**Background**
Schools and parents want a first robot that a child of eight or older can build in an afternoon and then program. We plan a kit for a small robot on wheels, with the child's own phone as its camera and brain. We are a small kit company. We buy from moulders, circuit-board assemblers, sheet-metal and machine shops, carton converters, component catalogues and print bureaux.

**Goals**
- Carry a phone of 124 × 59 × 8 mm, rated at 200 g, with its rear camera looking forward. The lens is 8 mm from one short end.
- Reach 0.3 m/s on a smooth table or floor with the phone on and fresh cells, and steer on the spot.
- Stay upright when started, stopped or reversed from full speed, with or without the phone.
- Drive for an hour on one set of cells.
- Offer at least eight hobby-servo outputs and one spare motor output, reachable without opening the robot.
- Stop the motors by hand with the phone in place.

**Constraints**
- 3,000 kits a year.
- Parts cost below £20 a kit, and no more than £5,000 of tooling in the first year.
- Without the phone, the finished robot fits a 115 mm cube and weighs no more than 300 g with its cells.
- 6 V from household cells that any shop sells. They are changed without taking off wheels or motors; a small screwdriver is allowed.
- The child uses no glue and no soldering iron.
- Indoor use, dry, on level surfaces.

The designer's answer:

**A phone two thirds as heavy as the robot**

The phone decides the layout. The robot may weigh 300 g and the phone 200 g, so wherever I hang it, it moves the centre of mass. It must also see forward. Stood on its short end it could look over the body, but its middle would be some 33 mm higher and the robot would tip sooner. I lay it on its long edge across the back, so that the camera end sticks out past the right wheel.

Two driven wheels at the front and one free support behind give steering on the spot by speed difference. The support has to be behind the phone. I put it 50 mm behind the axle; the phone's middle is at 38 mm. I estimate the robot at 270 g, centred 11 mm behind the axle and 43 mm up. With 200 g aboard, the support carries (2.65 N × 11 + 1.96 N × 38.3) / 50 = 2.1 N, which leaves 2.5 N on the wheels. At a friction of 0.4 the wheels pull 1.0 N, and a skidding support at 0.3 drags 0.63 N. With the support at 40 mm it would carry 2.6 N, and pull and drag would be equal at about 0.8 N: the robot would stand and spin its wheels.

For the support itself, a swivel castor or a steel ball unit is another bought assembly. A 16 mm glass marble costs pence and can be caged in folded card. It skids more than it rolls, and the sum above already assumes that.

**Motors, cells and a face in 115 mm**

At 0.63 N of drag each wheel needs 0.63 / 2 × 0.020 = 0.006 N·m. The common yellow right-angle gearmotor is rated at 0.025 N·m running and 0.08 stalled, and turns at 200 rpm on 6 V with its 48:1 gearing. On a 40 mm wheel that is 0.42 m/s free. The 120:1 version would give 0.17 m/s and miss the target. Metal-geared micro motors would be smaller, but they cost more. The wheel load, 1.26 N at 8.5 mm from the gearbox, bends the 5.4 mm shaft to about 1 MPa.

Four cells in series give 6 V. I expect about 0.7 A while driving. AAA cells hold too little for a sure hour at that current. Four C cells weigh about 260 g, which leaves 40 g for the rest of the robot. AA it is: 92 g, in a bought box of 64.2 × 19 × 69 mm with a switch and cover.

The outputs must be reachable, so the circuit board goes outside and becomes the face. That also saves a moulded front. Ten servo headers, four motor terminals and two lamps as eyes fill a board 65 mm square, so the front wall has to be tall anyway. I use that height and stand both the motors and the battery box upright. With the box lying down, the body would be about 72 mm deep instead of 50.5. Phone and marble would move back with it, and the robot would grow from 101 mm to over 120 mm.

The box sets the width. With a tuck flap, a side wall and their play on each side it comes to 72.2 mm. The two 18.6 mm gearboxes stand against the side walls, which leaves 32 mm between them.

**Card that folds by hand and carries load**

At 3,000 a year, one mould could take most of the tooling money. Steel-rule dies are cheap, and they cut outline, holes and perforations in one stroke. All structural card is 1.5 mm E-flute. Creases get a 1.5 mm inside radius, and the long ones are perforated, 4.5 mm in every 9, so that a child's fold follows the line.

The body is one blank: front, sides, lid, rear and two flaps. Its flutes run round the body. The chassis is a second blank, with its flutes from front to rear. When someone lifts the robot by its body, phone, battery box and marble hang from the tail and bend it by about 62 N·mm just behind the motors. A flat strip 26 mm wide has a section modulus of 9.7 mm³ and would see 6.4 MPa. Folded up into a channel 12 mm deep it has about 110 mm³ and sees 0.6 MPa. The same side walls carry the battery box on their top edges, rise in front as legs between the motors, and rise behind as ears for the phone.

The marble hangs in a 15 mm hole in the chassis floor, which it can't fall through, and bears upward on the edge of an 11.5 mm hole in the deck folded over it.

**Joining it without reaching inside**

Separate motor bolts would need nuts held in a 29 mm gap between the legs. I run two M3 × 80 rods right through instead: arm, wall, gearbox, 32 mm nylon spacer, gearbox, wall, arm. The spacers pass through the chassis legs and take the clamping force, so the legs aren't crushed. With a 2.4 mm nut at each end, the stack is exactly 80 mm. The nuts are just filled, with no thread to spare. Slightly thick card would leave one part-filled, so the rods must become a thread or two longer at each end.

**Wheels of card on a shaft with flats**

The moulded wheels sold for these motors are about 65 mm across and 26 mm wide. Outside this body they would make it 124 mm wide. Three card discs make a wheel 4.5 mm thick.

Card alone fails at the shaft. At the motor's full stall, 80 N·mm on the two flats presses on 1.5 mm of card with about 10 MPa on average, and I count on 3. The board's current limit keeps it to a third of that, which is still 3.3 MPa. So the middle disc has a window for a die-cut PET plate, which even at full stall peaks near 26 MPa against 55, on the 1.2 mm of flat that the chamfer at the shaft's end leaves it. It passes the torque to two M3 bolts 16 mm apart, at 5 N each. The inner disc is cut 0.1 mm tight on the shaft and centres the wheel. The outer one is held to the shaft's end by a washer-head screw.

**Wiring and stopping**

The board is FR4, assembled by machine, because the child may not solder. Motor leads run down between the motors, out through a notch in each leg and up the front corners to screw terminals. They stay over 3 mm off the ground. The arms step outward to clear them. The battery lead comes up through the lid and ends in a barrel plug at the top of the board.

The phone covers the box's switch, so a reset button on the face stops the motors. A 1.6 mm button beside the servo pins of 8.5 mm would have a capacitor 4 mm from its middle, and a child's fingertip, some 11 mm wide, would fit over it only off centre. So reset is the 3 mm button near the face's edge on the robot's right, 9 mm from the nearest terminal. The child's program has only the one on the left.

A stalled motor takes 1.5 A. On a plain bridge, good for 1.2 A steadily and 2.5 A at peak, a jammed wheel would rely on the thermal cut-out. That guards the chip, not the motor, which would make 6 V × 1.5 A = 9 W of heat inside a card body. So the wheels' bridge chip senses each motor's current in a 0.4 Ω resistor and chops it at 0.2 V / 0.4 Ω = 0.5 A. The motor's 6 V / 1.5 A = 4 Ω then makes 0.5² × 4 = 1 W. About a third of the stall torque is left, 0.027 N·m, and in normal use the wheels slip at 0.010 N·m, long before that. The two spare outputs have the plain bridge.

**Building it and changing cells**

The board is screwed to the front while the body is empty. The motors press into the side walls by their pegs. The chassis gets its marble, ear screws, spacers and the battery box, and the body is lowered over it. Then come rods, arms, nuts, wheels, leads and plug. The phone stands on the ears, and one rubber band holds phone and plug.

To change cells, the band and phone come off, the plug, which overhangs the lid, is pulled out, and two fingers press in the lock tabs behind the wheels. Lid and rear wall then lift like a carton's top, and the box comes up to have its one cover screw undone.

**Check against the brief**

- Size: met, 98 wide, 101 long and 98 high over bolts, arms, tail and plug, against 115.
- Mass: met by estimate, 270 g against 300 g. Cells, motors, battery box and filled board take 92 + 59 + 25 + 27 = 203 g, which leaves 67 g for the rest.
- Phone, 200 g: carried, and the wheels keep 0.38 N of pull beyond the drag. That is thin, and a slippery table will use it up. To be tested.
- Camera: met, it looks forward, but at lens height the right wheel cuts off its inward view beyond about 7°. If that spoils the picture, the phone must sit further out.
- Speed: met by calculation. The drag takes about 8 % off 200 rpm and the sensing resistors 2 %, which leaves 0.38 m/s. To be tested with the phone on.
- Steering on the spot: not shown. The marble skids sideways, and the wheels must hold its 0.63 N as well as turn the robot. Of their 1.0 N that leaves √(1.0² − 0.63²) = 0.78 N, or 0.78 N × 43 mm = 34 N·mm, against 0.63 N × 50 mm = 31 N·mm from the marble. On guessed friction that is too close. To be tested too; if the wheels slip, here or straight ahead, their card rims need a rubber tread.
- Upright: without the phone it pitches forward above 11 / 43, or about 0.25 g; with 200 g aboard it takes over 0.4 g either way. The controller spreads each change of speed over 0.5 s, so a full reversal is 0.84 / 0.5 = 1.7 m/s², or 0.17 g. Met only with that ramp; reversed at once, it pitches onto the front edge of the chassis. The reset button stops the motors without the ramp, so that stop is to be tested.
- One hour: to be tested. An AA cell that gives 1 Ah at 0.7 A lasts 1.4 h.
- Outputs: met, ten servos and two spare motors against eight and one, all on the face.
- Stop with the phone on: met by the drawing. The reset button has 9 mm from its middle to the nearest terminal, and a fingertip needs 11 / 2 = 5.5 mm. A finger's reach is to be tested there. A jammed wheel's motor is held to 0.5 A and 1 W; how warm the card gets in a long jam is to be tested. A motor on a spare output has only its bridge's thermal cut-out, which guards the chip, not the motor. That stays open: both spare outputs need a current limit like the wheels'.
- Cells, 6 V: met for the type, and wheels and motors stay on. The rear wall has only 0.4 mm to the box and must flex as it lifts out from ahead of the ears, so the change itself is to be tested.
- No glue or solder: met only if the battery box comes with its lead and plug already soldered on. They are still listed as separate purchases, so a supplier must be asked to join them.
- Indoor, dry, level use: met; the card would soften in the wet.
- 3,000 a year: met by the choice of dies and machine assembly. The busiest die cuts two wheel discs a kit, 6,000 a year, well within its life.
- Building in an afternoon at age eight: to be timed with children.
- Parts and tooling cost: not costed. Both must be priced against £20 a kit and £5,000 before release. Die-cut card, the standard gearmotor, the marble and the bare board as a face serve it.

design.py (build123d, millimetres) builds the pieces and their assembly, and ends with product, the parts list, where each made piece names the folder of its shop programs. Its other words: bodies: what moves as one, the first standing still; joins: how the copies of a body hold; joints: a tree, each at 0 in the pose drawn; couples: gears, screws, belts and cables; rolls: how it runs on the floor; cables: drawn only; order: each copy with the way it comes from, and how far; show: about six seconds of the product at work; along: threaded on before the wire is fixed; in_place: wound, tied or threaded where it sits; carries: the load of its use; yearly: how many are made in a year; spec: the ratings, loads, sizes and flows of such a product; drives: what moves each axis; tools: tool points with their payload. Part 1 of 2:

FILE: design.py
"""Smartibot: a cardboard robot with a circuit board for a face, two geared wheels, a marble caster and a phone on its back."""

from math import acos, cos, pi, radians, sin, sqrt, tan

from build123d import *


# Card
CARD = 1.5  # E-flute corrugated board, drawn solid
FOLD_R = 1.5  # inside radius of every crease
FOLD = FOLD_R + CARD
CARD_PLAY = 0.3  # between panels that slide past each other
BOLT_HOLE = 3.2
SPARE_HOLE = 3.0
SLIT_W, SLIT_L, SLIT_PITCH = 1.0, 4.5, 9.0  # perforation along the long creases

# Wheels
WHEEL_D = 40.0
AXLE_Z = WHEEL_D / 2
WHEEL_BOLTS = 16.0
WHEEL_ANGLE = 20.0
AXLE_SCREW_HOLE = 3.0
WHEEL_GRIP = 0.1
HUB_L, HUB_W, HUB_PLAY = 26.0, 12.0, 0.1

# Both gearboxes, with two spacers between them, are clamped between the side walls by two threaded rods
GEARBOX_T = 18.6
SPACER_D, SPACER_L, ROD_L = 5.0, 32.0, 80.0
SEAT_GRIP = 0.1

# Body
SIDE_X = SPACER_L / 2 + GEARBOX_T + CARD
FRONT_Y, REAR_Y = -16.0, 34.5
SKIRT_Z, TOP_Z = 4.5, 84.5
LID_RISE = 3.0
FRONT_HALF = SIDE_X - FOLD
FRONT_TOP = TOP_Z - FOLD
LID_HALF = FRONT_HALF - SLIT_W
LID_RUN = REAR_Y - FRONT_Y - 2 * FOLD
LID_L = LID_RUN / cos(radians(LID_RISE))
REAR_TOP = FRONT_TOP + LID_RUN * tan(radians(LID_RISE))
FLAP_X = SIDE_X - CARD - CARD_PLAY
REAR_HALF = FLAP_X - FOLD
FLAP_Y, FLAP_TOP = 22.0, 85.5
LOCK_Y, LOCK_TOP, LOCK_L, LOCK_ANGLE, LOCK_RAMP, LOCK_RELIEF = 28.5, 23.0, 5.5, 25.0, 4.0, 3.0
WINDOW_HALF, WINDOW_Z = 23.0, (20.0, 49.5)  # behind the headers' solder tails
JACK_WINDOW = (-1.0, 73.5, 13.0, 10.0)  # x, z, width, height
TAIL_SLOT = (37.7, 20.0, 3.0)  # behind the terminals: z, length, width
WIRE_NOTCH = (25.5, 4.5, 12.5)  # x, width, top
WIRE_SLOT = (-8.4, 49.5, 8.5, 3.0)  # y, z, length, width
BAND_NOTCH = (25.0, 6.0, 10.5)  # y, width, top
SIDE_SPARE_Z = 79.5
LID_HOLES = ((12.5, 27.0), (4.7, 22.2))  # across, and along from the crease
LID_OPENING = (12.5, 12.0, 16.0)  # along from the crease, width, length
SWITCH_WINDOW = (-28.0, -11.0, 70.0)  # x from, x to, sill
BALL_ARCH = (7.5, 3.0)  # half chord, rise
SHAFT_HOLE = 8.0

# Gearmotor: the standard right-angle "TT" unit
GEARBOX_W = 22.4
GEARBOX_TOP, NOSE_TOP, NOSE_T = 25.8, 37.0, 16.8
GEAR_ROOM_T, GEARBOX_WALL = 15.6, 1.3
MOUNT_PITCH, MOUNT_UP = 17.5, 20.3
PEG_D, PEG_UP = 4.0, 11.0
SHAFT_D, SHAFT_FLATS, SHAFT_OUT, FLATS_L = 5.4, 3.7, 9.3, 7.5
SHELL_SCREW = (5.6, 23.2)
LUG_UP = 32.0
CAN_D, CAN_T, CAN_Z, CAN_L, CAP_L = 20.0, 15.0, 26.0, 20.0, 5.0
TAG_Y, TAG_UP, TAG_OUT = 3.2, 48.5, 10.5
MODULE, GEAR_PIN_D = 0.5, 2.0
PINION_Z, CROWN_Z, SMALL_Z, LARGE_Z, LAST_Z, OUTPUT_Z = 8, 24, 15, 30, 9, 36  # teeth: 48 to 1 in all
PIN_UP = MODULE * (SMALL_Z + LARGE_Z) / 2
MOTOR_X = SIDE_X - CARD - GEARBOX_T / 2
MOUNT_Z = AXLE_Z + MOUNT_UP
PLY_X = SIDE_X - CARD + SHAFT_OUT - 2 * CARD
FACE_X = PLY_X + 2 * CARD

# Chassis and caster, under and behind the body
LEG_X = SPACER_L / 2
FLOOR_Z = 3.0
FLOOR_HALF = LEG_X - FOLD
SKID_Y = FRONT_Y + CARD + CARD_PLAY  # the floor's front edge, which meets the ground first when the robot pitches forward
LEG_HALF, LEG_TOP = 13.4, 46.0
LEAD_NOTCH = (-8.0, 10.0)  # in each leg, for a motor's leads: back to y, up to z
SPARE_LEAD_HOLE = 10.0
BALL_D, BALL_Y = 16.0, 50.0
BALL_HOLE, SEAT_HOLE = 15.0, 11.5
DECK_Z = round(BALL_D / 2 + sqrt(BALL_D**2 - SEAT_HOLE**2) / 2, 1)
DECK_TOP = DECK_Z + CARD
INNER_EAR_X = LEG_X - CARD - 0.04
DECK_HALF = INNER_EAR_X - FOLD
TAIL_Y = BALL_Y + 12
TONGUE_Y, TONGUE_HALF = (19.0, 31.5), LEG_X - CARD - CARD_PLAY
EAR_Y, EAR_TOP, EAR_R = (REAR_Y + CARD_PLAY, TAIL_Y - FOLD), 25.5, 8.0
EAR_SCREW_Y, EAR_SCREW_Z = BALL_Y, 20.0

# Arms
ARM_H, ARM_REAR, ARM_FRONT = 9.2, 13.4, 14.0
ARM_ANGLE, ARM_MIDDLE, ARM_HAND, ARM_DROOP = 15.0, 10.0, 14.5, 6.0
WRIST_DROP = ARM_MIDDLE * tan(radians(ARM_DROOP))
CLAW_W, CLAW_DEEP = 3.2, 3.6

# Circuit board; places are seen from the front, from its middle
BOARD, BOARD_T, BOARD_R, BOARD_Z = 65.0, 1.6, 5.0, 51.0
BOARD_HOLES = 56.0
PITCH, FINE_PITCH, TERMINAL_PITCH = 2.54, 1.27, 5.0
PIN_HOLE, TERMINAL_HOLE, JACK_SLOT = 1.0, 1.3, (3.0, 1.0)
TOUCH_X, TOUCH_Y, TOUCH_HOLE = 28.3, 18.7, 3.0
PROG_AT, PROG_HOLE = (22.9, 27.5), 0.6
SOLDER_PAIRS = [(s * x, y) for x, y in ((30.0, 23.1), (28.3, 12.6)) for s in (-1, 1)]
JACK_AT, JACK_AXIS, JACK_L, JACK_TAB = (0.0, BOARD / 2), 6.5, 14.4, (2.4, 0.6)
JACK_TAILS = [(0.0, -13.7, 0), (0.0, -7.7, 0), (-4.7, -10.7, 90)]  # centre pin, sleeve, switch
TERMINAL_X, TERMINAL_Y = 28.0, (-7.8, -19.3)
TERMINALS = [(s * TERMINAL_X, y, 90 - 90 * s) for y in TERMINAL_Y for s in (-1, 1)]  # M1 to M4
WIRE_UP, CAGE_TOP = 3.6, 7.0
SERVO_PITCH = 3.75
SERVOS = [(k * SERVO_PITCH, y) for y in (-7.0, -17.7) for k in range(-2, 3)]
EXPANSIONS = [(s * 15.1, -27.6) for s in (-1, 1)]
AUDIO_AT = (16.6, 17.3)
USB_AT = (13.6, BOARD / 2)
EYES = [(s * 12.4, 6.6) for s in (-1, 1)]
BUTTONS = [(s * 28.2, 6.7) for s in (-1, 1)]  # reset on the robot's right, the child's program on its left
DRIVER_AT = (0.0, 8.0)
BUTTON_LEGS = (6.0, 3.7)
POST, FINE_POST, TAIL = 0.64, 0.4, 3.0  # square pins of the headers, and their length under the board's face
CAPACITORS = [(s * 12.8, y, 90 + 90 * s) for y in (-12.7, -19.5) for s in (-1, 1)]
BOARD_FACE = FRONT_Y - BOARD_T

# Battery box for four IEC LR6 cells
BOX_W, BOX_T, BOX_H, BOX_WALL = 64.2, 19.0, 69.0, 1.4
BOX_Y = REAR_Y - CARD - 0.4 - BOX_T / 2
CELL_D, CELL_L, CELL_PITCH, BAY_R = 14.3, 50.3, 15.3, 7.4
PLATE_W, PLATE_T, SPRING_L, NUB_L = 11.0, 0.3, 4.0, 0.6
BAY_L = CELL_L + SPRING_L + NUB_L + 2 * PLATE_T
BAY_TOP = BOX_WALL + BAY_L
SWITCH_X, SWITCH_UP, SWITCH_DEEP = -19.5, 62.5, 4.0
LEAD_UP = 62.5
COVER_SCREW, COVER_SCREW_D, COVER_SCREW_L = (9.0, 65.8), 2.0, 6.0  # x and height, diameter, length
COVER_PLANE = Plane.XZ.offset(BOX_T / 2 - BOX_WALL)

# Plug: 5.5 x 2.1 barrel, right-angled
PLUG_Y = BOARD_FACE - JACK_AXIS
PLUG_Z = BOARD_Z + BOARD / 2 + 2.3
PLUG_D, PLUG_H, PLUG_BACK, PLUG_W = 10.8, 12.0, 15.0, 9.2
PLUG_LEAD, PLUG_COLLAR, PLUG_FLANGE = 7.2, 2.7, (7.4, 0.8)
BARREL_D, BARREL_L, PLUG_BORE, INSULATOR = 5.5, 12.0, 2.1, (2.7, 4.7)

# Phone and band
PHONE_L, PHONE_W, PHONE_T, PHONE_R = 123.8, 58.6, 7.6, 9.0
PHONE_X = 2.5
INLAY_L, GLASS_T, PHONE_RIM, PHONE_SEAM = 12.7, 0.6, 0.9, 1.0
LENS_AT, FLASH_AT = (-54.2, -20.7), (-54.2, -11.2)
BAND_W, BAND_T, BAND_Z = 2.0, 1.0, 90.3

NUT_H, THIN_NUT_H = 2.4, 1.5
AXLE_SCREW_D, AXLE_SCREW_L = 2.2, 8.0
BOTTOM = (Align.CENTER, Align.CENTER, Align.MIN)
HANGING = (Align.CENTER, Align.CENTER, Align.MAX)


# ---------------------------------------------------------------- card


def rounded(corners):
    """An outline through corners (u, v) or (u, v, radius)."""
    with BuildSketch() as outline:
        with BuildLine():
            Polyline([c[:2] for c in corners], close=True)
        make_face()
        for u, v, r in (c for c in corners if len(c) == 3):
            fillet(outline.vertices().sort_by_distance((u, v, 0))[0], r)
    face = outline.sketch.face()
    return face if face.normal_at().Z > 0 else -face


def both_sides(half):
    """The corners of a symmetric outline, from those of its +u half."""
    return half + [(-c[0], *c[1:]) for c in reversed(half)]


def crease(centre, start, sweep):
    """The section of a crease about centre, from the direction start through sweep degrees."""
    with BuildSketch() as section:
        with BuildLine():
            inner = CenterArc(centre, FOLD_R, start, sweep)
            outer = CenterArc(centre, FOLD, start, sweep)
            Line(inner @ 0, outer @ 0)
            Line(inner @ 1, outer @ 1)
        make_face()
    return section.sketch


def front_panel():
    with BuildSketch() as panel:
        x, wide, top = WIRE_NOTCH
        add(rounded(both_sides([(x - wide / 2, SKIRT_Z, 1.5), (x - wide / 2, top, 2), (x + wide / 2, top, 2), (x + wide / 2, SKIRT_Z, 1.5), (FRONT_HALF, SKIRT_Z), (FRONT_HALF, FRONT_TOP)])))
        with Locations((0, sum(WINDOW_Z) / 2)):
            RectangleRounded(2 * WINDOW_HALF, WINDOW_Z[1] - WINDOW_Z[0], 3, mode=Mode.SUBTRACT)
        with Locations(JACK_WINDOW[:2]):
            RectangleRounded(*JACK_WINDOW[2:], 2, mode=Mode.SUBTRACT)
        with Locations((0, TAIL_SLOT[0])), GridLocations(2 * TERMINAL_X, 0, 2, 1):
            SlotOverall(*TAIL_SLOT[1:], rotation=90, mode=Mode.SUBTRACT)
        with Locations((0, BOARD_Z)), GridLocations(BOARD_HOLES, BOARD_HOLES, 2, 2):
            Circle(BOLT_HOLE / 2, mode=Mode.SUBTRACT)
    return panel.sketch


def motor_holes(bolt, peg):
    """Shaft, peg and two bolts of a gearmotor."""
    with BuildSketch() as holes:
        with Locations((0, AXLE_Z)):
            Circle(SHAFT_HOLE / 2)
        with Locations((0, AXLE_Z + PEG_UP)):
            Circle(peg / 2)
        with Locations((0, MOUNT_Z)), GridLocations(MOUNT_PITCH, 0, 2, 1):
            Circle(bolt / 2)
    return holes.sketch


def side_panel():
    with BuildSketch() as panel:
        y, wide, top = BAND_NOTCH
        add(rounded([(FRONT_Y + FOLD, SKIRT_Z), (y - wide / 2, SKIRT_Z, 1.5), (y - wide / 2, top, 2.5), (y + wide / 2, top, 2.5), (y + wide / 2, SKIRT_Z, 2),
                     (REAR_Y, SKIRT_Z, 4), (REAR_Y, TOP_Z, 3), (FRONT_Y + FOLD, TOP_Z)]))
        add(motor_holes(BOLT_HOLE, PEG_D - SEAT_GRIP), mode=Mode.SUBTRACT)
        with Locations(((FLAP_Y + LOCK_Y) / 2, (DECK_TOP + LOCK_TOP) / 2)):
            RectangleRounded(LOCK_Y - FLAP_Y + 2 * CARD_PLAY, LOCK_TOP - DECK_TOP + 2 * CARD_PLAY, 0.5, mode=Mode.SUBTRACT)
        with Locations(WIRE_SLOT[:2]):
            SlotOverall(*WIRE_SLOT[2:], rotation=90, mode=Mode.SUBTRACT)
        with Locations((0, SIDE_SPARE_Z)), GridLocations(MOUNT_PITCH, 0, 2, 1):
            Circle(SPARE_HOLE / 2, mode=Mode.SUBTRACT)
    return panel.sketch


def lid_panel():
    with BuildSketch() as panel:
        add(rounded(both_sides([(LID_HALF, 0), (REAR_HALF, LID_L)])))
        with Locations((0, LID_OPENING[0])):
            RectangleRounded(*LID_OPENING[1:], 3, mode=Mode.SUBTRACT)
        with Locations([(s * x, along) for s in (-1, 1) for x in LID_HOLES[0] for along in LID_HOLES[1]]):
            Circle(SPARE_HOLE / 2, mode=Mode.SUBTRACT)
    return panel.sketch


def rear_panel():
    with BuildSketch() as panel:
        x0, x1, sill = SWITCH_WINDOW
        add(rounded([(-REAR_HALF, DECK_TOP), (REAR_HALF, DECK_TOP), (REAR_HALF, REAR_TOP), (x1, REAR_TOP), (x1, sill, 2), (x0, sill, 2), (x0, REAR_TOP), (-REAR_HALF, REAR_TOP)]))
        half, rise = BALL_ARCH
        radius = (half**2 + rise**2) / (2 * rise)
        with Locations((0, DECK_TOP + rise - radius)):
            Circle(radius, mode=Mode.SUBTRACT)
    return panel.sketch


def flap_panel():
    return rounded([(REAR_Y - FOLD, DECK_TOP), (REAR_Y - FOLD, FLAP_TOP, 0.5), (FLAP_Y, FLAP_TOP, 3), (FLAP_Y, LOCK_TOP + LOCK_RELIEF, 2), (LOCK_Y, LOCK_TOP + LOCK_RELIEF, 1), (LOCK_Y, DECK_TOP)])


def lock_panel():
    """Along +u from its crease; the slanted lower edge presses it in as the lid goes down."""
    return rounded([(0, DECK_TOP), (LOCK_L, DECK_TOP + LOCK_RAMP, 1), (LOCK_L, LOCK_TOP, 0.5), (0, LOCK_TOP)])


SIDE_SLITS = [FRONT_TOP - 5 - k * SLIT_PITCH for k in range(8)]
FLAP_SLITS = SIDE_SLITS[:6]
LID_SLITS = [k * SLIT_PITCH for k in range(-3, 4)]
REAR_SLITS = [x for x in LID_SLITS if x - SLIT_L / 2 > SWITCH_WINDOW[1] + CARD]
FLOOR_SLITS = [k * SLIT_PITCH for k in range(4)]


def make_body():
    """Front, side walls, lid, rear wall and two tuck flaps with their lock tabs, folded from one blank."""
    front_axis, rear_axis = (FRONT_Y + FOLD, FRONT_TOP), (REAR_Y - FOLD, REAR_TOP)
    lid_plane = Plane((0, *front_axis), x_dir=(1, 0, 0), z_dir=(0, -sin(radians(LID_RISE)), cos(radians(LID_RISE)))).offset(FOLD_R)
    lock_axis, lock_way = Vector(FLAP_X + FOLD_R, LOCK_Y), Vector(0, -1, 0).rotate(Axis.Z, LOCK_ANGLE)
    lock_plane = Plane(lock_axis, x_dir=lock_way, z_dir=lock_way.cross(Vector(0, 0, 1))).offset(FOLD_R)
    with BuildPart() as body:
        extrude(Plane.YZ.offset(SIDE_X - CARD) * side_panel(), CARD)
        extrude(Plane.XY.offset(SKIRT_Z) * crease((FRONT_HALF, FRONT_Y + FOLD), -90, 90), TOP_Z - SKIRT_Z, dir=(0, 0, 1))
        with Locations([Location((FRONT_HALF, FRONT_Y + FOLD, z), (0, 0, -45)) for z in SIDE_SLITS]):
            Box(2 * FOLD, SLIT_W, SLIT_L, align=(Align.MIN, Align.CENTER, Align.CENTER), mode=Mode.SUBTRACT)
        extrude(Plane.YZ.offset(FLAP_X - CARD) * flap_panel(), CARD)
        extrude(Plane.XY.offset(DECK_TOP) * crease((REAR_HALF, REAR_Y - FOLD), 0, 90), REAR_TOP - CARD - DECK_TOP, dir=(0, 0, 1))
        with Locations([Location((REAR_HALF, REAR_Y - FOLD, z), (0, 0, 45)) for z in FLAP_SLITS]):
            Box(FOLD + 0.1, SLIT_W, SLIT_L, align=(Align.MIN, Align.CENTER, Align.CENTER), mode=Mode.SUBTRACT)
        extrude(Plane.XY.offset(DECK_TOP) * crease(lock_axis, 180, LOCK_ANGLE), LOCK_TOP - DECK_TOP, dir=(0, 0, 1))
        extrude(lock_plane * lock_panel(), CARD)
        mirror(about=Plane.YZ)
        extrude(Plane.XZ.offset(-FRONT_Y - CARD) * front_panel(), CARD)
        extrude(Plane.YZ * crease(front_axis, 90 + LID_RISE, 90 - LID_RISE), LID_HALF, both=True)
        extrude(lid_plane * lid_panel(), CARD)
        extrude(Plane.YZ * crease(rear_axis, 0, 90 + LID_RISE), REAR_HALF, both=True)
        extrude(Plane.XZ.offset(-REAR_Y) * rear_panel(), CARD)
        with Locations([Location((x, *front_axis), (45 + LID_RISE / 2, 0, 0)) for x in LID_SLITS]):
            Box(SLIT_L, SLIT_W, 2 * FOLD, align=BOTTOM, mode=Mode.SUBTRACT)
        with Locations([Location((x, *rear_axis), (-45 + LID_RISE / 2, 0, 0)) for x in REAR_SLITS]):
            Box(SLIT_L, SLIT_W, 2 * FOLD, align=BOTTOM, mode=Mode.SUBTRACT)
    return body.part


def floor_panel():
    with BuildSketch() as panel:
        add(rounded(both_sides([(FLOOR_HALF, SKID_Y, 2), (FLOOR_HALF, TAIL_Y - FOLD)])))
        Circle(SPARE_LEAD_HOLE / 2, mode=Mode.SUBTRACT)
        with Locations((0, BALL_Y)):
            Circle(BALL_HOLE / 2, mode=Mode.SUBTRACT)
    return panel.sketch


def flank_panel():
    """Leg, rail and outer ear in one wall; the rail stiffens the floor, and the battery box stands on it."""
    root, (notch_y, notch_z) = FLOOR_Z + FOLD, LEAD_NOTCH
    with BuildSketch() as panel:
        add(rounded([(notch_y, root), (EAR_Y[1], root), (EAR_Y[1], EAR_TOP, EAR_R), (EAR_Y[0], EAR_TOP, 2), (EAR_Y[0], DECK_TOP), (LEG_HALF, DECK_TOP),
                     (LEG_HALF, LEG_TOP, 3), (-LEG_HALF, LEG_TOP, 3), (-LEG_HALF, notch_z, 1.5), (notch_y, notch_z, 1.5)]))
        add(motor_holes(SPACER_D - SEAT_GRIP, PEG_D), mode=Mode.SUBTRACT)
        with Locations((EAR_SCREW_Y, EAR_SCREW_Z)):
            Circle(BOLT_HOLE / 2, mode=Mode.SUBTRACT)
    return panel.sketch


def ear_panel():
    with BuildSketch() as panel:
        add(rounded([(EAR_Y[0], DECK_Z + FOLD), (EAR_Y[1], DECK_Z + FOLD), (EAR_Y[1], EAR_TOP, EAR_R), (EAR_Y[0], EAR_TOP, 2)]))
        with Locations((EAR_SCREW_Y, EAR_SCREW_Z)):
            Circle(BOLT_HOLE / 2, mode=Mode.SUBTRACT)
    return panel.sketch


def deck_panel():
    with BuildSketch() as panel:
        add(rounded(both_sides([(TONGUE_HALF, TONGUE_Y[0], 3), (TONGUE_HALF, TONGUE_Y[1], 1), (DECK_HALF, TONGUE_Y[1]), (DECK_HALF, TAIL_Y - FOLD)])))
        with Locations((0, BALL_Y)):
            Circle(SEAT_HOLE / 2, mode=Mode.SUBTRACT)
    return panel.sketch


def tail_panel():
    return rounded(both_sides([(FLOOR_HALF, FLOOR_Z + FOLD), (FLOOR_HALF, DECK_TOP - FOLD)]))


def make_chassis():
    """A channel from the motors to the marble, and a tail that folds over the marble and is locked by its ears."""
    with BuildPart() as chassis:
        extrude(Plane.YZ.offset(LEG_X - CARD) * flank_panel(), CARD)
        extrude(Plane.XZ.offset(-LEAD_NOTCH[0]) * crease((FLOOR_HALF, FLOOR_Z + FOLD), -90, 90), EAR_Y[1] - LEAD_NOTCH[0], dir=(0, 1, 0))
        with Locations([Location((FLOOR_HALF, y, FLOOR_Z + FOLD), (0, 45, 0)) for y in FLOOR_SLITS]):
            Box(2 * FOLD, SLIT_L, SLIT_W, align=(Align.MIN, Align.CENTER, Align.CENTER), mode=Mode.SUBTRACT)
        extrude(Plane.YZ.offset(INNER_EAR_X - CARD) * ear_panel(), CARD)
        extrude(Plane.XZ.offset(-EAR_Y[0]) * crease((DECK_HALF, DECK_Z + FOLD), -90, 90), EAR_Y[1] - EAR_Y[0], dir=(0, 1, 0))
        mirror(about=Plane.YZ)
        extrude(Plane.XY.offset(FLOOR_Z) * floor_panel(), CARD)
        extrude(Plane.YZ * crease((TAIL_Y - FOLD, FLOOR_Z + FOLD), -90, 90), FLOOR_HALF, both=True)
        extrude(Plane.XZ.offset(-TAIL_Y) * tail_panel(), CARD)
        extrude(Plane.YZ * crease((TAIL_Y - FOLD, DECK_TOP - FOLD), 0, 90), DECK_HALF, both=True)
        extrude(Plane.XY.offset(DECK_Z) * deck_panel(), CARD)
    return chassis.part


def shoulder_panel():
    with BuildSketch() as panel:
        add(rounded([(-ARM_REAR, -ARM_H / 2, 2), (ARM_FRONT, -ARM_H / 2), (ARM_FRONT, ARM_H / 2), (-ARM_REAR, ARM_H / 2, 2)]))
        with GridLocations(MOUNT_PITCH, 0, 2, 1):
            Circle(BOLT_HOLE / 2, mode=Mode.SUBTRACT)
    return panel.sketch


def drooping(corners):
    return rounded([(u, v - u * tan(radians(ARM_DROOP)), *r) for u, v, *r in corners])


def forearm_panel():
    return drooping([(0, -ARM_H / 2), (ARM_MIDDLE, -ARM_H / 2), (ARM_MIDDLE, ARM_H / 2), (0, ARM_H / 2)])


def hand_panel():
    half = [(0, ARM_H / 2), (ARM_HAND, ARM_H / 2, 1.7), (ARM_HAND, CLAW_W / 2, 0.8), (ARM_HAND - CLAW_DEEP, CLAW_W / 2, 1.2)]
    return drooping(half + [(u, -v, *r) for u, v, *r in reversed(half)])


def make_right_arm():
    """Along +x from the middle of its bolts, stepped out along +z to clear the motor leads."""
    elbow = Vector(ARM_FRONT, FOLD)
    forearm = elbow + Vector(0, -FOLD).rotate(Axis.Z, ARM_ANGLE)
    wrist = forearm + Vector(ARM_MIDDLE, -FOLD_R).rotate(Axis.Z, ARM_ANGLE)
    slope = Vector(1, 0, 0).rotate(Axis.Y, -ARM_ANGLE)
    with BuildPart() as arm:
        extrude(shoulder_panel(), CARD)
        extrude(Plane.XZ * crease(elbow, -90, ARM_ANGLE), ARM_H / 2, both=True)
        extrude(Plane((forearm.X, 0, forearm.Y), x_dir=slope, z_dir=slope.cross(Vector(0, 1, 0))) * forearm_panel(), CARD)
        extrude(Plane.XZ.offset(WRIST_DROP) * crease(wrist, 90, ARM_ANGLE), ARM_H / 2, both=True)
        extrude(Plane((wrist.X, -WRIST_DROP, wrist.Y + FOLD_R)) * hand_panel(), CARD)
    return arm.part


def make_left_arm():
    with BuildPart() as arm:
        mirror(make_right_arm(), about=Plane.XZ)
    return arm.part


def make_wheel_face():
    with BuildPart() as face:
        Cylinder(WHEEL_D / 2, CARD, align=BOTTOM)
        Hole(AXLE_SCREW_HOLE / 2)
        with GridLocations(WHEEL_BOLTS, 0, 2, 1):
            Hole(BOLT_HOLE / 2)
    return face.part


def shaft_section(tight=0.0):
    """The TT gearmotor's double-D shaft."""
    with BuildSketch() as section:
        Circle((SHAFT_D - tight) / 2)
        Rectangle(SHAFT_FLATS - tight, SHAFT_D + 1, mode=Mode.INTERSECT)
    return section.sketch


def make_wheel_ply():
    with BuildPart() as ply:
        Cylinder(WHEEL_D / 2, CARD, align=BOTTOM)
        extrude(shaft_section(WHEEL_GRIP), CARD, mode=Mode.SUBTRACT)
        with GridLocations(WHEEL_BOLTS, 0, 2, 1):
            Hole(BOLT_HOLE / 2)
    return ply.part


def make_wheel_core():
    """The middle ply, with a window for the hub."""
    with BuildPart() as core:
        with BuildSketch():
            Circle(WHEEL_D / 2)
            SlotOverall(HUB_L + HUB_PLAY, HUB_W + HUB_PLAY, mode=Mode.SUBTRACT)
        extrude(amount=CARD)
    return core.part


def make_wheel_hub():
    with BuildPart() as hub:
        with BuildSketch():
            SlotOverall(HUB_L, HUB_W)
            add(shaft_section(-HUB_PLAY), mode=Mode.SUBTRACT)
            with GridLocations(WHEEL_BOLTS, 0, 2, 1):
                Circle(BOLT_HOLE / 2, mode=Mode.SUBTRACT)
        extrude(amount=CARD)
    return hub.part


# ---------------------------------------------------------------- circuit board and its parts


def grid(columns, rows, pitch):
    """Pin places, numbered column by column."""
    return [((i - (columns - 1) / 2) * pitch, (j - (rows - 1) / 2) * pitch) for i in range(columns) for j in range(rows)]


def make_board():
    with BuildPart() as board:
        with BuildSketch():
            RectangleRounded(BOARD, BOARD, BOARD_R)
            with GridLocations(BOARD_HOLES, BOARD_HOLES, 2, 2):
                Circle(BOLT_HOLE / 2, mode=Mode.SUBTRACT)
            with Locations((0, TOUCH_Y)), GridLocations(2 * TOUCH_X, 0, 2, 1):
                Circle(TOUCH_HOLE / 2, mode=Mode.SUBTRACT)
            for places, pins in ((SERVOS, grid(1, 3, PITCH)), (EXPANSIONS, grid(3, 2, PITCH)), (SOLDER_PAIRS, grid(2, 1, PITCH))):
                with Locations(places), Locations(pins):
                    Circle(PIN_HOLE / 2, mode=Mode.SUBTRACT)
            with Locations(PROG_AT), Locations(grid(2, 3, FINE_PITCH)):
                Circle(PROG_HOLE / 2, mode=Mode.SUBTRACT)
            with Locations([t[:2] for t in TERMINALS]), Locations(grid(1, 2, TERMINAL_PITCH)):
                Circle(TERMINAL_HOLE / 2, mode=Mode.SUBTRACT)
            with Locations(JACK_AT), Locations([Location((x, y), turn) for x, y, turn in JACK_TAILS]):
                SlotOverall(*JACK_SLOT, mode=Mode.SUBTRACT)
        extrude(amount=BOARD_T)
    return board.part


def make_jack():
    """DC-005 socket for a 5.5 x 2.1 plug, mouth toward +y."""
    with BuildPart() as jack:
        Box(9, 3.5, 11, align=(Align.CENTER, Align.MAX, Align.MIN))
        with BuildSketch(Plane.XZ):
            Rectangle(8.6, JACK_AXIS, align=(Align.CENTER, Align.MIN))
            with Locations((0, JACK_AXIS)):
                Circle(4.1)
        extrude(amount=JACK_L - 1)
        with Locations((0, -1.2, 11)):
            with GridLocations(9, 0, 2, 1):
                Box(4, 1.2, 2, align=(Align.CENTER, Align.MAX, Align.MAX), mode=Mode.SUBTRACT)
        with BuildSketch(Plane.XZ), Locations((0, JACK_AXIS)):
            Circle(6.3 / 2)
        extrude(amount=10, mode=Mode.SUBTRACT)
        with BuildSketch(Plane.XZ), Locations((0, JACK_AXIS)):
            Circle(PLUG_BORE / 2)
        extrude(amount=JACK_L, mode=Mode.SUBTRACT)
        x, y, _ = JACK_TAILS[1]
        with Locations((x, y, 0)):
            Box(*JACK_TAB, JACK_AXIS, align=BOTTOM, mode=Mode.SUBTRACT)
    return jack.part


def make_jack_contact(tail, top, centre_pin=False):
    x, y, turn = tail
    with BuildPart() as contact:
        with Locations(Location((x + 0.1 * bool(turn), y, -TAIL), (0, 0, turn))):
            Box(*JACK_TAB, top + TAIL, align=BOTTOM)
        if centre_pin:
            with BuildSketch(Plane.XZ.offset(2)), Locations((0, JACK_AXIS)):
                Circle(PLUG_BORE / 2)
            extrude(amount=JACK_L - 2.5)
    return contact.part


def make_terminal():
    """Two-way screw terminal of 5.0 pitch; wires enter from +x."""
    with BuildPart() as block:
        with BuildSketch(Plane.XZ):
            Polygon((-4.2, 0), (3.4, 0), (3.4, 6.6), (2.7, 10), (-2.5, 10), (-4.2, 5.6), align=None)
        extrude(amount=TERMINAL_PITCH + 0.1, both=True)
        with Locations((0, 0, 10)):
            Box(3.8, 0.5, 2, align=HANGING, mode=Mode.SUBTRACT)
        with Locations((1.2, -TERMINAL_PITCH - 0.1, 0)):  # the key that joins it to the next block
            Box(1.6, 0.8, 10, align=BOTTOM)
        with Locations((1.2, TERMINAL_PITCH + 0.1, 0)):
            Box(1.7, 0.9, 10, align=BOTTOM, mode=Mode.SUBTRACT)
        with Locations((-4.2, 0, 3)):  # ejector mark
            Cylinder(0.8, 0.2, rotation=(0, 90, 0), mode=Mode.SUBTRACT)
        with Locations(grid(1, 2, TERMINAL_PITCH)):
            with Locations((0, 0, 6)):
                Cylinder(1.85, 4, align=BOTTOM, mode=Mode.SUBTRACT)
            with Locations((-2.2, 0, 1.2)):
                Box(6, 3.8, 4.8, align=(Align.MIN, Align.CENTER, Align.MIN), mode=Mode.SUBTRACT)
                Box(4.4, 3.8, CAGE_TOP - 1.2, align=(Align.MIN, Align.CENTER, Align.MIN), mode=Mode.SUBTRACT)
            with Locations((-0.5, 0, 0)):
                Box(4, 1, 1.2, align=(Align.MIN, Align.CENTER, Align.MIN), mode=Mode.SUBTRACT)
            with Locations((-3.3, 0, 6.5)):
                Cylinder(0.45, 3.5, align=BOTTOM, mode=Mode.SUBTRACT)
    return block.part


def make_terminal_cage():
    with BuildPart() as cage:
        with Locations((0, 0, 1.2)):
            Box(4.4, 3.8, CAGE_TOP - 1.2, align=BOTTOM)
            Cylinder(0.5, 4.7, align=HANGING)
        with Locations((0, 0, WIRE_UP)):
            Cylinder(1.4, 5, rotation=(0, 90, 0), mode=Mode.SUBTRACT)
            Cylinder(1.25, CAGE_TOP, align=BOTTOM, mode=Mode.SUBTRACT)
    return cage.part


def make_terminal_screw():
    with BuildPart() as screw:
        Cylinder(1.75, 1.6, align=HANGING)
        chamfer(screw.edges().sort_by(Axis.Z)[-1], 0.2)
        Cylinder(1.25, 4.4, align=HANGING)
        Box(4, 0.6, 0.7, align=HANGING, mode=Mode.SUBTRACT)
    return screw.part


def pin_holes(pins, side):
    with BuildSketch() as squares, Locations(pins):
        Rectangle(side, side)
    return squares.sketch


def make_pin(side, below, above, foot=0.0):
    with BuildPart() as post:
        with Locations((0, 0, -below)):
            Box(side, side, below + above, align=BOTTOM)
        if foot:
            Box(side, foot, 0.2, align=(Align.CENTER, Align.MIN, Align.MIN))
        chamfer(post.edges().group_by(Axis.Z)[-1], side / 4)
    return post.part


def make_servo_header():
    with BuildPart() as strip:
        with BuildSketch() as plan:
            with Locations(grid(1, 3, PITCH)):
                add(rounded(both_sides([(0.85, -PITCH / 2), (1.25, -0.85), (1.25, 0.85), (0.85, PITCH / 2)])))
        extrude(plan.sketch, 2.5)
        extrude(pin_holes(grid(1, 3, PITCH), POST), 2.5, mode=Mode.SUBTRACT)
    return strip.part


def make_box_header(length, width, height, wall, key, pins, side):
    """A shrouded header with its key slot toward -y."""
    with BuildPart() as shroud:
        Box(length, width, height, align=BOTTOM)
        with Locations((0, 0, height / 4)):
            Box(length - 2 * wall, width - 2 * wall, height, align=BOTTOM, mode=Mode.SUBTRACT)
            Box(key, width, height, align=(Align.CENTER, Align.MAX, Align.MIN), mode=Mode.SUBTRACT)
        with Locations((0, 0, 0)), GridLocations(length, 0, 2, 1):
            Box(2 * wall + 0.2, width / 2.6, height * 0.6, align=BOTTOM, mode=Mode.SUBTRACT)
        Box(2 * (pins[-1][0] + side), width, 0.3, align=BOTTOM, mode=Mode.SUBTRACT)
        extrude(pin_holes(pins, side), height, mode=Mode.SUBTRACT)
    return shroud.part


def make_usb_socket():
    """USB micro-B receptacle, mouth toward +y."""
    with BuildPart() as socket:
        with BuildSketch(Plane.XZ.offset(-0.6)):
            add(rounded(both_sides([(2.8, 0), (3.75, 1.1), (3.75, 2.5, 0.5)])))
        extrude(amount=5.4)
        with BuildSketch(Plane.XZ.offset(-0.6)):
            add(rounded(both_sides([(2.7, 0.3), (3.45, 1.2), (3.45, 2.2)])))
            with Locations((0, 1.6)):
                Rectangle(5, 0.6, mode=Mode.SUBTRACT)
        extrude(amount=3.6, mode=Mode.SUBTRACT)
        with Locations((0, -1.4, 2.5)), GridLocations(4.8, 0, 2, 1):
            Box(0.7, 1.3, 0.4, align=HANGING, mode=Mode.SUBTRACT)
        with Locations((0, -4.8, 2.5)), GridLocations(2.8, 0, 2, 1):
            Box(1.2, 1.8, 0.3, align=HANGING, mode=Mode.SUBTRACT)
    return socket.part


def make_eye():
    """APA102 LED in a 5050 case."""
    with BuildPart() as led:
        Box(5, 5, 1.5, align=BOTTOM)
        with GridLocations(5, 1.7, 2, 3):
            Box(0.5, 1, 0.9, align=BOTTOM)
        with Locations((0, 0, 1.5)):
            Cone(1.7, 2.1, 0.3, align=HANGING, mode=Mode.SUBTRACT)
    return led.part


def make_motor_bridge():
    """DRV8833 in its 16-lead case."""
    with BuildPart() as chip:
        Box(5, 4.4, 1.2, align=BOTTOM)
        with GridLocations(0.65, 5.2, 8, 2):
            Box(0.3, 1.2, 0.2, align=BOTTOM)
    return chip.part


def make_switch():
    with BuildPart() as switch:
        Box(5.1, 5.1, 0.8, align=BOTTOM)
        chamfer(switch.edges().filter_by(Axis.Z), 1.1)
        Cylinder(1.9, 1.2, align=BOTTOM)
        with GridLocations(BUTTON_LEGS[0] - 1, BUTTON_LEGS[1], 2, 2):
            Box(1.6, 0.6, 0.4, align=BOTTOM)
    return switch.part


def make_switch_stem(height):
    with BuildPart() as stem:
        with Locations((0, 0, 1.2)):
            Cylinder(1, height - 1.2, align=BOTTOM)
        chamfer(stem.edges().sort_by(Axis.Z)[-1], 0.15)
    return stem.part


def make_capacitor():
    with BuildPart() as can:
        with Locations((0, 0, 0.8)):
            Cylinder(6.3 / 2, 4.8, align=BOTTOM)
        fillet(can.edges().sort_by(Axis.Z)[-1], 0.4)
        with Locations((0, 0, 2.3)):  # the crimp that holds the seal
            Torus(6.3 / 2 + 0.1, 0.4, mode=Mode.SUBTRACT)
    return can.part


def make_capacitor_base():
    with BuildPart() as base:
        Box(6.6, 6.6, 1.8, align=BOTTOM)
        chamfer(base.edges().filter_by(Axis.Z).group_by(Axis.X)[0], 1.2)
        with Locations((0, 0, 0.8)):
            Cylinder(6.3 / 2, 1, align=BOTTOM, mode=Mode.SUBTRACT)
    return base.part


# ---------------------------------------------------------------- gearmotor: shaft along +x, can toward +z


def teeth(count, first, shift=0.0):
    """An involute spur gear with a tooth at the angle first, and a moulded gear's backlash."""
    pitch_r = MODULE * count / 2
    base_r, tip_r, root_r = pitch_r * cos(radians(20)), pitch_r + MODULE * (0.9 + shift), pitch_r - MODULE * (1.25 - shift)

    def half_angle(r):
        pressure = acos(min(base_r / r, 1))
        return (pi / 2 + 2 * shift * tan(radians(20)) - 0.16) / count + tan(radians(20)) - radians(20) - tan(pressure) + pressure

    start = max(base_r, root_r)
    radii = [root_r] * (root_r < start - 0.05) + [start + (tip_r - start) * k / 3 for k in range(4)]
    flank = [(r, half_angle(r)) for r in radii]
    tooth = [(r, -a) for r, a in flank] + flank[::-1]
    turns = [radians(first) + 2 * pi * k / count for k in range(count)]
    return Face(Wire.make_polygon([(r * cos(t + a), r * sin(t + a)) for t in turns for r, a in tooth]))


def can_section(d, flats):
    with BuildSketch() as section:
        Circle(d / 2)
        Rectangle(flats, d + 1, mode=Mode.INTERSECT)
    return section.sketch


def make_gearbox_shell(side):
    """The half toward the wheel (1) or toward the chassis (-1)."""
    half, room = GEARBOX_W / 2, GEARBOX_W / 2 - GEARBOX_WALL
    screws = [(s * SHELL_SCREW[0], SHELL_SCREW[1]) for s in (-1, 1)]
    mounts = [(s * MOUNT_PITCH / 2, MOUNT_UP) for s in (-1, 1)]
    with BuildPart() as shell:
        extrude(Plane.YZ * rounded(both_sides([(half, -half, 4.5), (half, GEARBOX_TOP)])), GEARBOX_T / 2, both=True)
        extrude(Plane.XY.offset(GEARBOX_TOP) * can_section(GEARBOX_W, NOSE_T), NOSE_TOP - GEARBOX_TOP)
        with Locations((0, 0, -half)):
            Box(2.6, 5, 5, align=HANGING)
        with Locations((0, 0, LUG_UP)):
            Box(GEARBOX_T, 5, 2.5)
        with BuildSketch(Plane.YZ.offset(GEARBOX_T / 2)), Locations((0, PEG_UP)):
            Circle(PEG_D / 2)
        extrude(amount=1.8)
        extrude(Plane.XY.offset(CAN_Z) * can_section(CAN_D, CAN_T), CAN_L, mode=Mode.SUBTRACT)
        with BuildSketch(Plane.YZ):
            add(rounded(both_sides([(room, -room, 3.2), (room, CAN_Z - GEARBOX_WALL)])))
            with Locations(mounts + screws):
                Circle(2.6, mode=Mode.SUBTRACT)
        extrude(amount=GEAR_ROOM_T / 2, both=True, mode=Mode.SUBTRACT)
        with Locations((0, 0, CAN_Z)):
            Cylinder(3.05, 2, align=HANGING, mode=Mode.SUBTRACT)
        with BuildSketch(Plane.YZ):
            with Locations(mounts):
                Circle(BOLT_HOLE / 2)
            with Locations((0, -half - 2.6)):
                Circle(1.3)
        extrude(amount=GEARBOX_T, both=True, mode=Mode.SUBTRACT)
        with BuildSketch(Plane.YZ):
            with Locations((0, PIN_UP)):
                Circle(GEAR_PIN_D / 2)
            Circle(GEAR_PIN_D / 2 + 0.04)
        extrude(amount=GEARBOX_T / 2 - 0.5, both=True, mode=Mode.SUBTRACT)
        with BuildSketch(Plane.YZ):
            Circle(SHAFT_D / 2 + 0.06)
        extrude(amount=GEARBOX_T, mode=Mode.SUBTRACT)
        with Locations(Plane.YZ.offset(GEARBOX_T / 2)), Locations(screws):
            CounterBoreHole(0.9, 1.8, 1.8, depth=16)
        split(bisect_by=Plane.YZ, keep=Keep.TOP if side > 0 else Keep.BOTTOM)
    return shell.part


def make_gear_pin():
    with BuildPart() as pin:
        Cylinder(GEAR_PIN_D / 2, GEARBOX_T - 1)
    return pin.part


def make_motor_can():
    """130-size can with its two magnets and front bush."""
    with BuildPart() as can:
        extrude(can_section(CAN_D, CAN_T), CAN_L)
        fillet(can.edges().group_by(Axis.Z)[0], 0.6)
        Cylinder(3, 1.6, align=HANGING)
        with Locations((0, 0, 0.6)):
            Cylinder(6.8, CAN_L, align=BOTTOM, mode=Mode.SUBTRACT)
        extrude(Plane.XY.offset(CAN_L - 4) * can_section(CAN_D - 1, CAN_T - 1), 4, mode=Mode.SUBTRACT)
        Hole(1.03)
    return can.part


def make_brush_cap():
    with BuildPart() as cap:
        extrude(can_section(CAN_D, CAN_T), CAP_L)
        fillet(cap.edges().group_by(Axis.Z)[-1], 0.8)
        Cylinder(5, CAP_L + 2, align=BOTTOM)
        extrude(can_section(CAN_D - 3, CAN_T - 3), CAP_L - 1.2, mode=Mode.SUBTRACT)
        Cylinder(1.03, CAP_L + 2, align=BOTTOM, mode=Mode.SUBTRACT)
    return cap.part


def make_motor_tag():
    with BuildPart() as tag:
        Box(TAG_OUT - CAN_T / 2, 1.8, 0.3)
    return tag.part


def make_rotor():
    """Three-pole armature, windings, commutator and shaft."""
    with BuildPart() as rotor:
        with BuildSketch(Plane.XY.offset(3.5)):
            Circle(6.4)
            with PolarLocations(6.4, 3):
                Rectangle(3, 1.6, mode=Mode.SUBTRACT)
        extrude(amount=10)
        with Locations((0, 0, 1)):
            Cylinder(4.6, 15, align=BOTTOM)
            Cylinder(2.2, CAN_L + CAP_L - 2.4, align=BOTTOM)
        with Locations((0, 0, -9.5)):
            Cylinder(1, CAN_L + CAP_L + 12, align=BOTTOM)
    return rotor.part


def make_pinion():
    with BuildPart() as pinion:
        extrude(teeth(PINION_Z, 180), 4.5)
        Hole(1)
    return pinion.part


def make_crown_gear():
    pitch_r = MODULE * CROWN_Z / 2
    with BuildPart() as gear:
        with Locations((0, 0, -3.7)):
            Cylinder(pitch_r + 0.7, 1, align=BOTTOM)
        with BuildSketch(Plane.XY.offset(-2.7)), PolarLocations(pitch_r + 0.15, CROWN_Z, 90 + 180 / CROWN_Z):
            Rectangle(1.1, 0.65)
        extrude(amount=1, taper=14)
        extrude(Plane.XY.offset(-6.7) * teeth(SMALL_Z, 270 + 180 / SMALL_Z), 3)
        with Locations((0, 0, -GEAR_ROOM_T / 2 + 0.1)):
            Cylinder(2, GEAR_ROOM_T / 2 + 2.6, align=BOTTOM)
        Hole(GEAR_PIN_D / 2 + 0.04)
    return gear.part


def make_second_gear():
    with BuildPart() as gear:
        extrude(Plane.XY.offset(-6.3) * teeth(LARGE_Z, 90), 2.2)
        extrude(Plane.XY.offset(2.4) * teeth(SMALL_Z, 90), 2.6)
        with Locations((0, 0, -GEAR_ROOM_T / 2 + 0.1)):
            Cylinder(2.5, GEAR_ROOM_T / 2 + 2.5, align=BOTTOM)
        Hole(GEAR_PIN_D / 2 + 0.04)
    return gear.part


def make_third_gear():
    with BuildPart() as gear:
        extrude(Plane.XY.offset(2.8) * teeth(LARGE_Z, 270 + 180 / LARGE_Z), 2)
        extrude(Plane.XY.offset(4.8) * teeth(LAST_Z, 270 + 180 / LAST_Z, 0.35), GEAR_ROOM_T / 2 - 4.9)
        Hole(GEAR_PIN_D / 2 + 0.04)
    return gear.part


def make_output_shaft():
    """Last gear, shaft and the pin that carries the second gear."""
    end = GEARBOX_T / 2 + SHAFT_OUT
    with BuildPart() as shaft:
        extrude(Plane.XY.offset(5.1) * teeth(OUTPUT_Z, 90, -0.35), GEAR_ROOM_T / 2 - 5.2)
        with Locations((0, 0, 5.1)):
            Cylinder(SHAFT_D / 2, end - FLATS_L - 5.1, align=BOTTOM)
            Cylinder(GEAR_PIN_D / 2, GEARBOX_T / 2 + 4.5, align=HANGING)
        extrude(Plane.XY.offset(end - FLATS_L) * shaft_section(), FLATS_L)
        chamfer(shaft.edges().group_by(Axis.Z)[-1], 0.3)
        with Locations((0, 0, end)):
            Hole(0.85, 7)
    return shaft.part


def make_motor_strap():
    top = CAN_Z + CAN_L + CAP_L
    with BuildPart() as strap:
        with BuildSketch(Plane.XZ):
            add(rounded(both_sides([(NOSE_T / 2 + 0.7, LUG_UP - 3.5), (NOSE_T / 2 + 0.7, top + 0.7, 1.5)])))
            add(rounded(both_sides([(NOSE_T / 2, LUG_UP - 4), (NOSE_T / 2, top, 0.8)])), mode=Mode.SUBTRACT)
        extrude(amount=6.5, both=True)
        with BuildSketch(Plane.YZ):
            with Locations((0, LUG_UP)):
                Rectangle(5.2, 2.5)
            with Locations((0, top - 8)):
                Rectangle(9.4, 13)
        extrude(amount=GEARBOX_T, both=True, mode=Mode.SUBTRACT)
        with Locations((0, 0, top)):
            Cylinder(5.1, 2, mode=Mode.SUBTRACT)
    return strap.part


# ---------------------------------------------------------------- battery box and plug


def box_plan():
    with BuildSketch() as plan:
        RectangleRounded(BOX_W, BOX_T, 2)
    return plan.sketch


def contact_stops():
    with BuildSketch() as stops, Locations((0, BOX_WALL + BAY_L / 2)), GridLocations(CELL_PITCH, BAY_L - 1, 4, 2):
        Rectangle(PLATE_W - 0.1, 0.9)
    return stops.sketch


def make_battery_case():
    inner = BOX_W - 2 * BOX_WALL
    with BuildPart() as case:
        extrude(box_plan(), BOX_H)
        split(bisect_by=COVER_PLANE, keep=Keep.BOTTOM)
        with BuildSketch(Plane.XZ.offset(-BAY_R)):
            with Locations((0, BOX_WALL)):
                Rectangle(inner, BAY_L, align=(Align.CENTER, Align.MIN))
            with Locations((0, BOX_WALL + BAY_L / 2)), GridLocations(CELL_PITCH, 0, 3, 1):
                Rectangle(CELL_PITCH - 2 * BAY_R, BAY_L - 14, mode=Mode.SUBTRACT)
            with Locations([(k * CELL_PITCH, z) for z, ribs in ((BOX_WALL, (-2, 0, 2)), (BAY_TOP, (-2, -1, 1, 2))) for k in ribs]):
                Rectangle(CELL_PITCH - PLATE_W - 0.1, 2.4, mode=Mode.SUBTRACT)
            with Locations((0, BAY_TOP + 1)):
                Rectangle(inner, BOX_H - BAY_TOP - 1 - BOX_WALL, align=(Align.CENTER, Align.MIN))
            with Locations(COVER_SCREW):
                Circle(2.1, mode=Mode.SUBTRACT)
            with Locations((0, BAY_TOP + 0.5)), GridLocations(3 * CELL_PITCH, 0, 2, 1):
                Rectangle(2, 1)
        extrude(amount=BOX_T, mode=Mode.SUBTRACT)
        with BuildSketch(Plane.XZ.offset(-BAY_R)), Locations((SWITCH_X, SWITCH_UP)):
            Rectangle(13, 7)
            Rectangle(11.1, 5.1, mode=Mode.SUBTRACT)
        extrude(amount=2.5)
        extrude(Plane.XZ.offset(-BAY_R) * contact_stops(), BAY_R - PLATE_W / 2 - 0.05)
        with Locations((SWITCH_X, BOX_T / 2, SWITCH_UP)):
            Box(7, 5, 3.2, mode=Mode.SUBTRACT)
            Box(11, 1, 6, mode=Mode.SUBTRACT)
        with Locations(COVER_PLANE), Locations(COVER_SCREW):
            Hole(COVER_SCREW_D / 2, COVER_SCREW_L)
    return case.part

def make_battery_cover():
    with BuildPart() as cover:
        extrude(box_plan(), BOX_H)
        split(bisect_by=COVER_PLANE, keep=Keep.TOP)
        with BuildSketch(Plane.XZ.offset(BAY_R)), Locations((0, BOX_WALL + BAY_L / 2)), GridLocations(0, 30, 1, 2):
            Rectangle(BOX_W - 2 * BOX_WALL, 1.2)
            with GridLocations(CELL_PITCH, 0, 3, 1):
                Rectangle(1.2, 1.2, mode=Mode.SUBTRACT)
        extrude(amount=1)
        with BuildSketch(COVER_PLANE), Locations((SWITCH_X - 0.7, SWITCH_UP)):
            Circle(1)
        extrude(amount=-(BOX_T / 2 - BOX_WALL + BAY_R - SWITCH_DEEP))
        extrude(COVER_PLANE * contact_stops(), PLATE_W / 2 + 0.05 + BOX_WALL - BOX_T / 2)
        with BuildSketch(Plane.XZ):
            with Locations((0, LEAD_UP)):
                SlotOverall(4.5, 2.6)
            with Locations(COVER_SCREW):
                Circle(COVER_SCREW_D / 2 + 0.1)
        extrude(amount=BOX_T, mode=Mode.SUBTRACT)
    return cover.part


def make_contact(spring, nub):
    """A plate with a spring for a minus pole at x = spring, a nub for a plus pole at x = nub, or both."""
    poles = [x for x in (spring, nub) if x is not None]
    with BuildPart() as contact:
        Box(max(poles) - min(poles) + PLATE_W, PLATE_W, PLATE_T, align=BOTTOM)
        if spring is not None:
            with Locations((spring, 0, PLATE_T)):
                Cone(4, 2.5, SPRING_L, align=BOTTOM)
                Cone(3.4, 1.9, SPRING_L, align=BOTTOM, mode=Mode.SUBTRACT)
        if nub is not None:
            with Locations((nub, 0, PLATE_T)):
                Cone(2.5, 1.8, NUB_L, align=BOTTOM)
        if len(poles) == 1:
            Box(2, PLATE_T, 2.5, align=HANGING)
    return contact.part


def make_slide_switch():
    with BuildPart() as switch:
        Box(11, SWITCH_DEEP, 5, align=(Align.CENTER, Align.MAX, Align.CENTER))
        with Locations((1.8, 0, 0)):
            Box(3, 2.2, 3, align=(Align.CENTER, Align.MIN, Align.CENTER))
    return switch.part


def make_cell():
    with BuildPart() as cell:
        Cylinder(CELL_D / 2, CELL_L - 1.2, align=BOTTOM)
        fillet(cell.edges().filter_by(GeomType.CIRCLE), 0.5)
        Cylinder(2.55, CELL_L, align=BOTTOM)
    return cell.part


def make_plug():
    with BuildPart() as plug:
        Cylinder(PLUG_D / 2, PLUG_H, align=BOTTOM)
        with BuildSketch(Plane.XZ), Locations((0, PLUG_LEAD)):
            RectangleRounded(PLUG_W, 2 * (PLUG_H - PLUG_LEAD), 1.5)
        extrude(amount=-PLUG_BACK)
        with BuildSketch(Plane.XZ.offset(-PLUG_BACK)), Locations((0, PLUG_LEAD)):
            Circle(PLUG_W / 2 - 0.1)
        extrude(amount=-PLUG_COLLAR)
        fillet(plug.edges().group_by(Axis.Z)[0] + plug.edges().group_by(Axis.Y)[-1], 0.5)
        with Locations([(s * PLUG_W / 2, 9.5, PLUG_LEAD + k * 1.6) for s in (-1, 1) for k in (-1.5, -0.5, 0.5, 1.5)]):
            Box(0.8, 8, 0.7, mode=Mode.SUBTRACT)
        with BuildSketch(Plane.XZ.offset(-PLUG_BACK)), Locations((0, PLUG_LEAD)):  # neck behind the grip
            Circle(PLUG_W / 2)
            Circle(PLUG_W / 2 - 1, mode=Mode.SUBTRACT)
        extrude(amount=-0.8, mode=Mode.SUBTRACT)
        with Locations((0, -PLUG_D / 2, PLUG_H / 2)):  # the mould's seam
            Box(0.3, 0.3, PLUG_H, mode=Mode.SUBTRACT)
        with Locations((0, (PLUG_BACK - PLUG_D / 2) / 2, PLUG_H)):
            Box(0.3, PLUG_BACK + PLUG_D / 2, 0.3, mode=Mode.SUBTRACT)
        with BuildSketch():
            Circle(INSULATOR[1] / 2)
            Circle(INSULATOR[0] / 2, mode=Mode.SUBTRACT)
        extrude(amount=-BARREL_L)
    return plug.part


def make_plug_barrel():
    """The outer contact, minus."""
    with BuildPart() as barrel:
        Cylinder(BARREL_D / 2, BARREL_L, align=HANGING)
        chamfer(barrel.edges().sort_by(Axis.Z)[0], 0.3)
        Cylinder(PLUG_FLANGE[0] / 2, PLUG_FLANGE[1], align=HANGING)
        Hole(INSULATOR[1] / 2)
    return barrel.part


def make_plug_socket():
    """The inner contact, plus."""
    with BuildPart() as socket:
        Cylinder(INSULATOR[0] / 2, BARREL_L, align=HANGING)
        Hole(PLUG_BORE / 2)
    return socket.part


# ---------------------------------------------------------------- phone, band and marble


def phone_glass(end_only):
    with BuildSketch() as glass:
        RectangleRounded(PHONE_L - 2 * PHONE_RIM, PHONE_W - 2 * PHONE_RIM, PHONE_R - PHONE_RIM)
        if end_only:
            with Locations((-PHONE_L / 2, 0)):
                Rectangle(2 * INLAY_L, PHONE_W, mode=Mode.INTERSECT)
    return glass.sketch


def make_phone():
    """Back toward +z at z = 0, camera end toward -x."""
    with BuildPart() as phone:
        with BuildSketch():
            RectangleRounded(PHONE_L, PHONE_W, PHONE_R)
        extrude(amount=-PHONE_T)
        chamfer(phone.edges().group_by(Axis.Z)[0] + phone.edges().group_by(Axis.Z)[-1], 0.5)
        extrude(phone_glass(True), -GLASS_T, mode=Mode.SUBTRACT)
        extrude(Rot(0, 0, 180) * phone_glass(True), -GLASS_T, mode=Mode.SUBTRACT)
        extrude(Plane.XY.offset(-PHONE_T) * phone_glass(False), GLASS_T, mode=Mode.SUBTRACT)
        with Locations((0, 0, -PHONE_T / 2)), GridLocations(PHONE_L - 2 * INLAY_L + PHONE_SEAM, PHONE_W, 2, 2):  # seams of the frame
            Box(PHONE_SEAM, 0.4, PHONE_T, mode=Mode.SUBTRACT)
        with BuildSketch(Plane.XZ.offset(-PHONE_W / 2)), Locations((-PHONE_L / 2, -PHONE_T / 2)):
            with Locations((21, 0)):
                SlotOverall(5.6, 1.6)
            with Locations((31.5, 0), (41.5, 0)):
                Circle(2.3)
        extrude(amount=-0.5)
        with BuildSketch(Plane.YZ.offset(-PHONE_L / 2)), Locations((-15, -PHONE_T / 2)):
            SlotOverall(9.6, 2.2)
        extrude(amount=-0.5)
    return phone.part


def make_phone_screen():
    with BuildPart() as screen:
        extrude(phone_glass(False), GLASS_T)
        with Locations((PHONE_L / 2 - 9, 0, 0)):
            Cylinder(5.4, 0.3, align=BOTTOM, mode=Mode.SUBTRACT)
    return screen.part


def make_phone_inlay(camera):
    with BuildPart() as inlay:
        extrude(phone_glass(True), -GLASS_T)
        if camera:
            with BuildSketch():
                with Locations(LENS_AT):
                    Circle(3.4)
                with Locations(FLASH_AT):
                    SlotOverall(5.6, 2.8)
                with Locations((LENS_AT[0], -15.2)):
                    Circle(0.5)
            extrude(amount=-GLASS_T, mode=Mode.SUBTRACT)
    return inlay.part


def make_phone_lens():
    with BuildPart() as lens:
        Cylinder(3.4, GLASS_T, align=HANGING)
        Cone(1, 2.2, 0.4, align=HANGING, mode=Mode.SUBTRACT)
    return lens.part


def make_phone_flash():
    with BuildPart() as flash:
        with BuildSketch():
            SlotOverall(5.6, 2.8)
        extrude(amount=-GLASS_T)
    return flash.part


def band_way():
    """Half of the band's middle line as (point, outward direction): plug, lid, phone, side notch, chassis."""
    lay, screen, notch = BAND_T / 2, REAR_Y + PHONE_T, BAND_NOTCH[0] + BAND_NOTCH[1] / 2 - 2.6

    def over(edge, radius, u, v, angles):
        return [(Vector(edge) + (n := Vector(u) * cos(radians(a)) + Vector(v) * sin(radians(a))) * radius, n) for a in angles]

    def twist(a, b, steps=5):
        return [(a[0] + (b[0] - a[0]) * (k / steps), (a[1] * (steps - k) + b[1] * k).normalized()) for k in range(1, steps)]

    plug = over((0, PLUG_Y, BAND_Z), PLUG_D / 2 + lay + 0.03, (0, -1, 0), (1, 0, 0), range(0, 73, 12))
    lid = [over((22.5 + k * 0.25, REAR_Y - FOLD, REAR_TOP), FOLD + lay + 0.05, (0, 0, 1), (0, 1, 0), [a])[0] for k, a in enumerate((0, 15))]
    top = [over((25.5 + k * 0.15, screen - 0.5, EAR_TOP + PHONE_W - 0.5), lay + 0.56, (0, 0, 1), (0, 1, 0), [a])[0] for k, a in enumerate((20, 55, 90))]
    under = over((SIDE_X + 1.5, screen - 0.5, EAR_TOP + 0.5), lay + 0.56, (0, 1, 0), (0, 0, -1), (0, 25, 50))
    wall = over((SIDE_X, notch, BAND_NOTCH[2] - 0.9), lay + 0.1, (1, 0, 0), (0, 0, -1), (0, 40, 80))
    floor = over((FLOOR_HALF, notch, FLOOR_Z + FOLD), FOLD + lay + 0.04, (1, 0, 0), (0, 0, -1), (74, 82, 90))
    way = plug + twist(plug[-1], lid[0]) + lid + top + under + twist(under[-1], wall[0]) + wall + floor
    return way + [(Vector(0, notch, floor[-1][0].Z), floor[-1][1])]


def make_band():
    """Stretched to twice its length."""
    way = band_way()
    points = [Vector(-1, PLUG_Y, BAND_Z)] + [p for p, _ in way] + [way[-1][0] - Vector(1, 0, 0)]
    sections = []
    for k, (point, out) in enumerate(way):
        along = (point - points[k]).normalized() + (points[k + 2] - point).normalized()
        across = along.cross(out).normalized() if 0 < k < len(way) - 1 else Vector(1 if k == 0 else -1, 0, 0).cross(out)
        sections.append(Face(Wire.make_polygon([point + out * (BAND_T / 2 * i) + across * (BAND_W / 2 * j) for i, j in ((1, 1), (1, -1), (-1, -1), (-1, 1))])))
    with BuildPart() as band:
        loft(sections, ruled=True)
        mirror(about=Plane.YZ)
    return band.part


def make_marble():
    with BuildPart() as marble:
        Sphere(BALL_D / 2)
    return marble.part
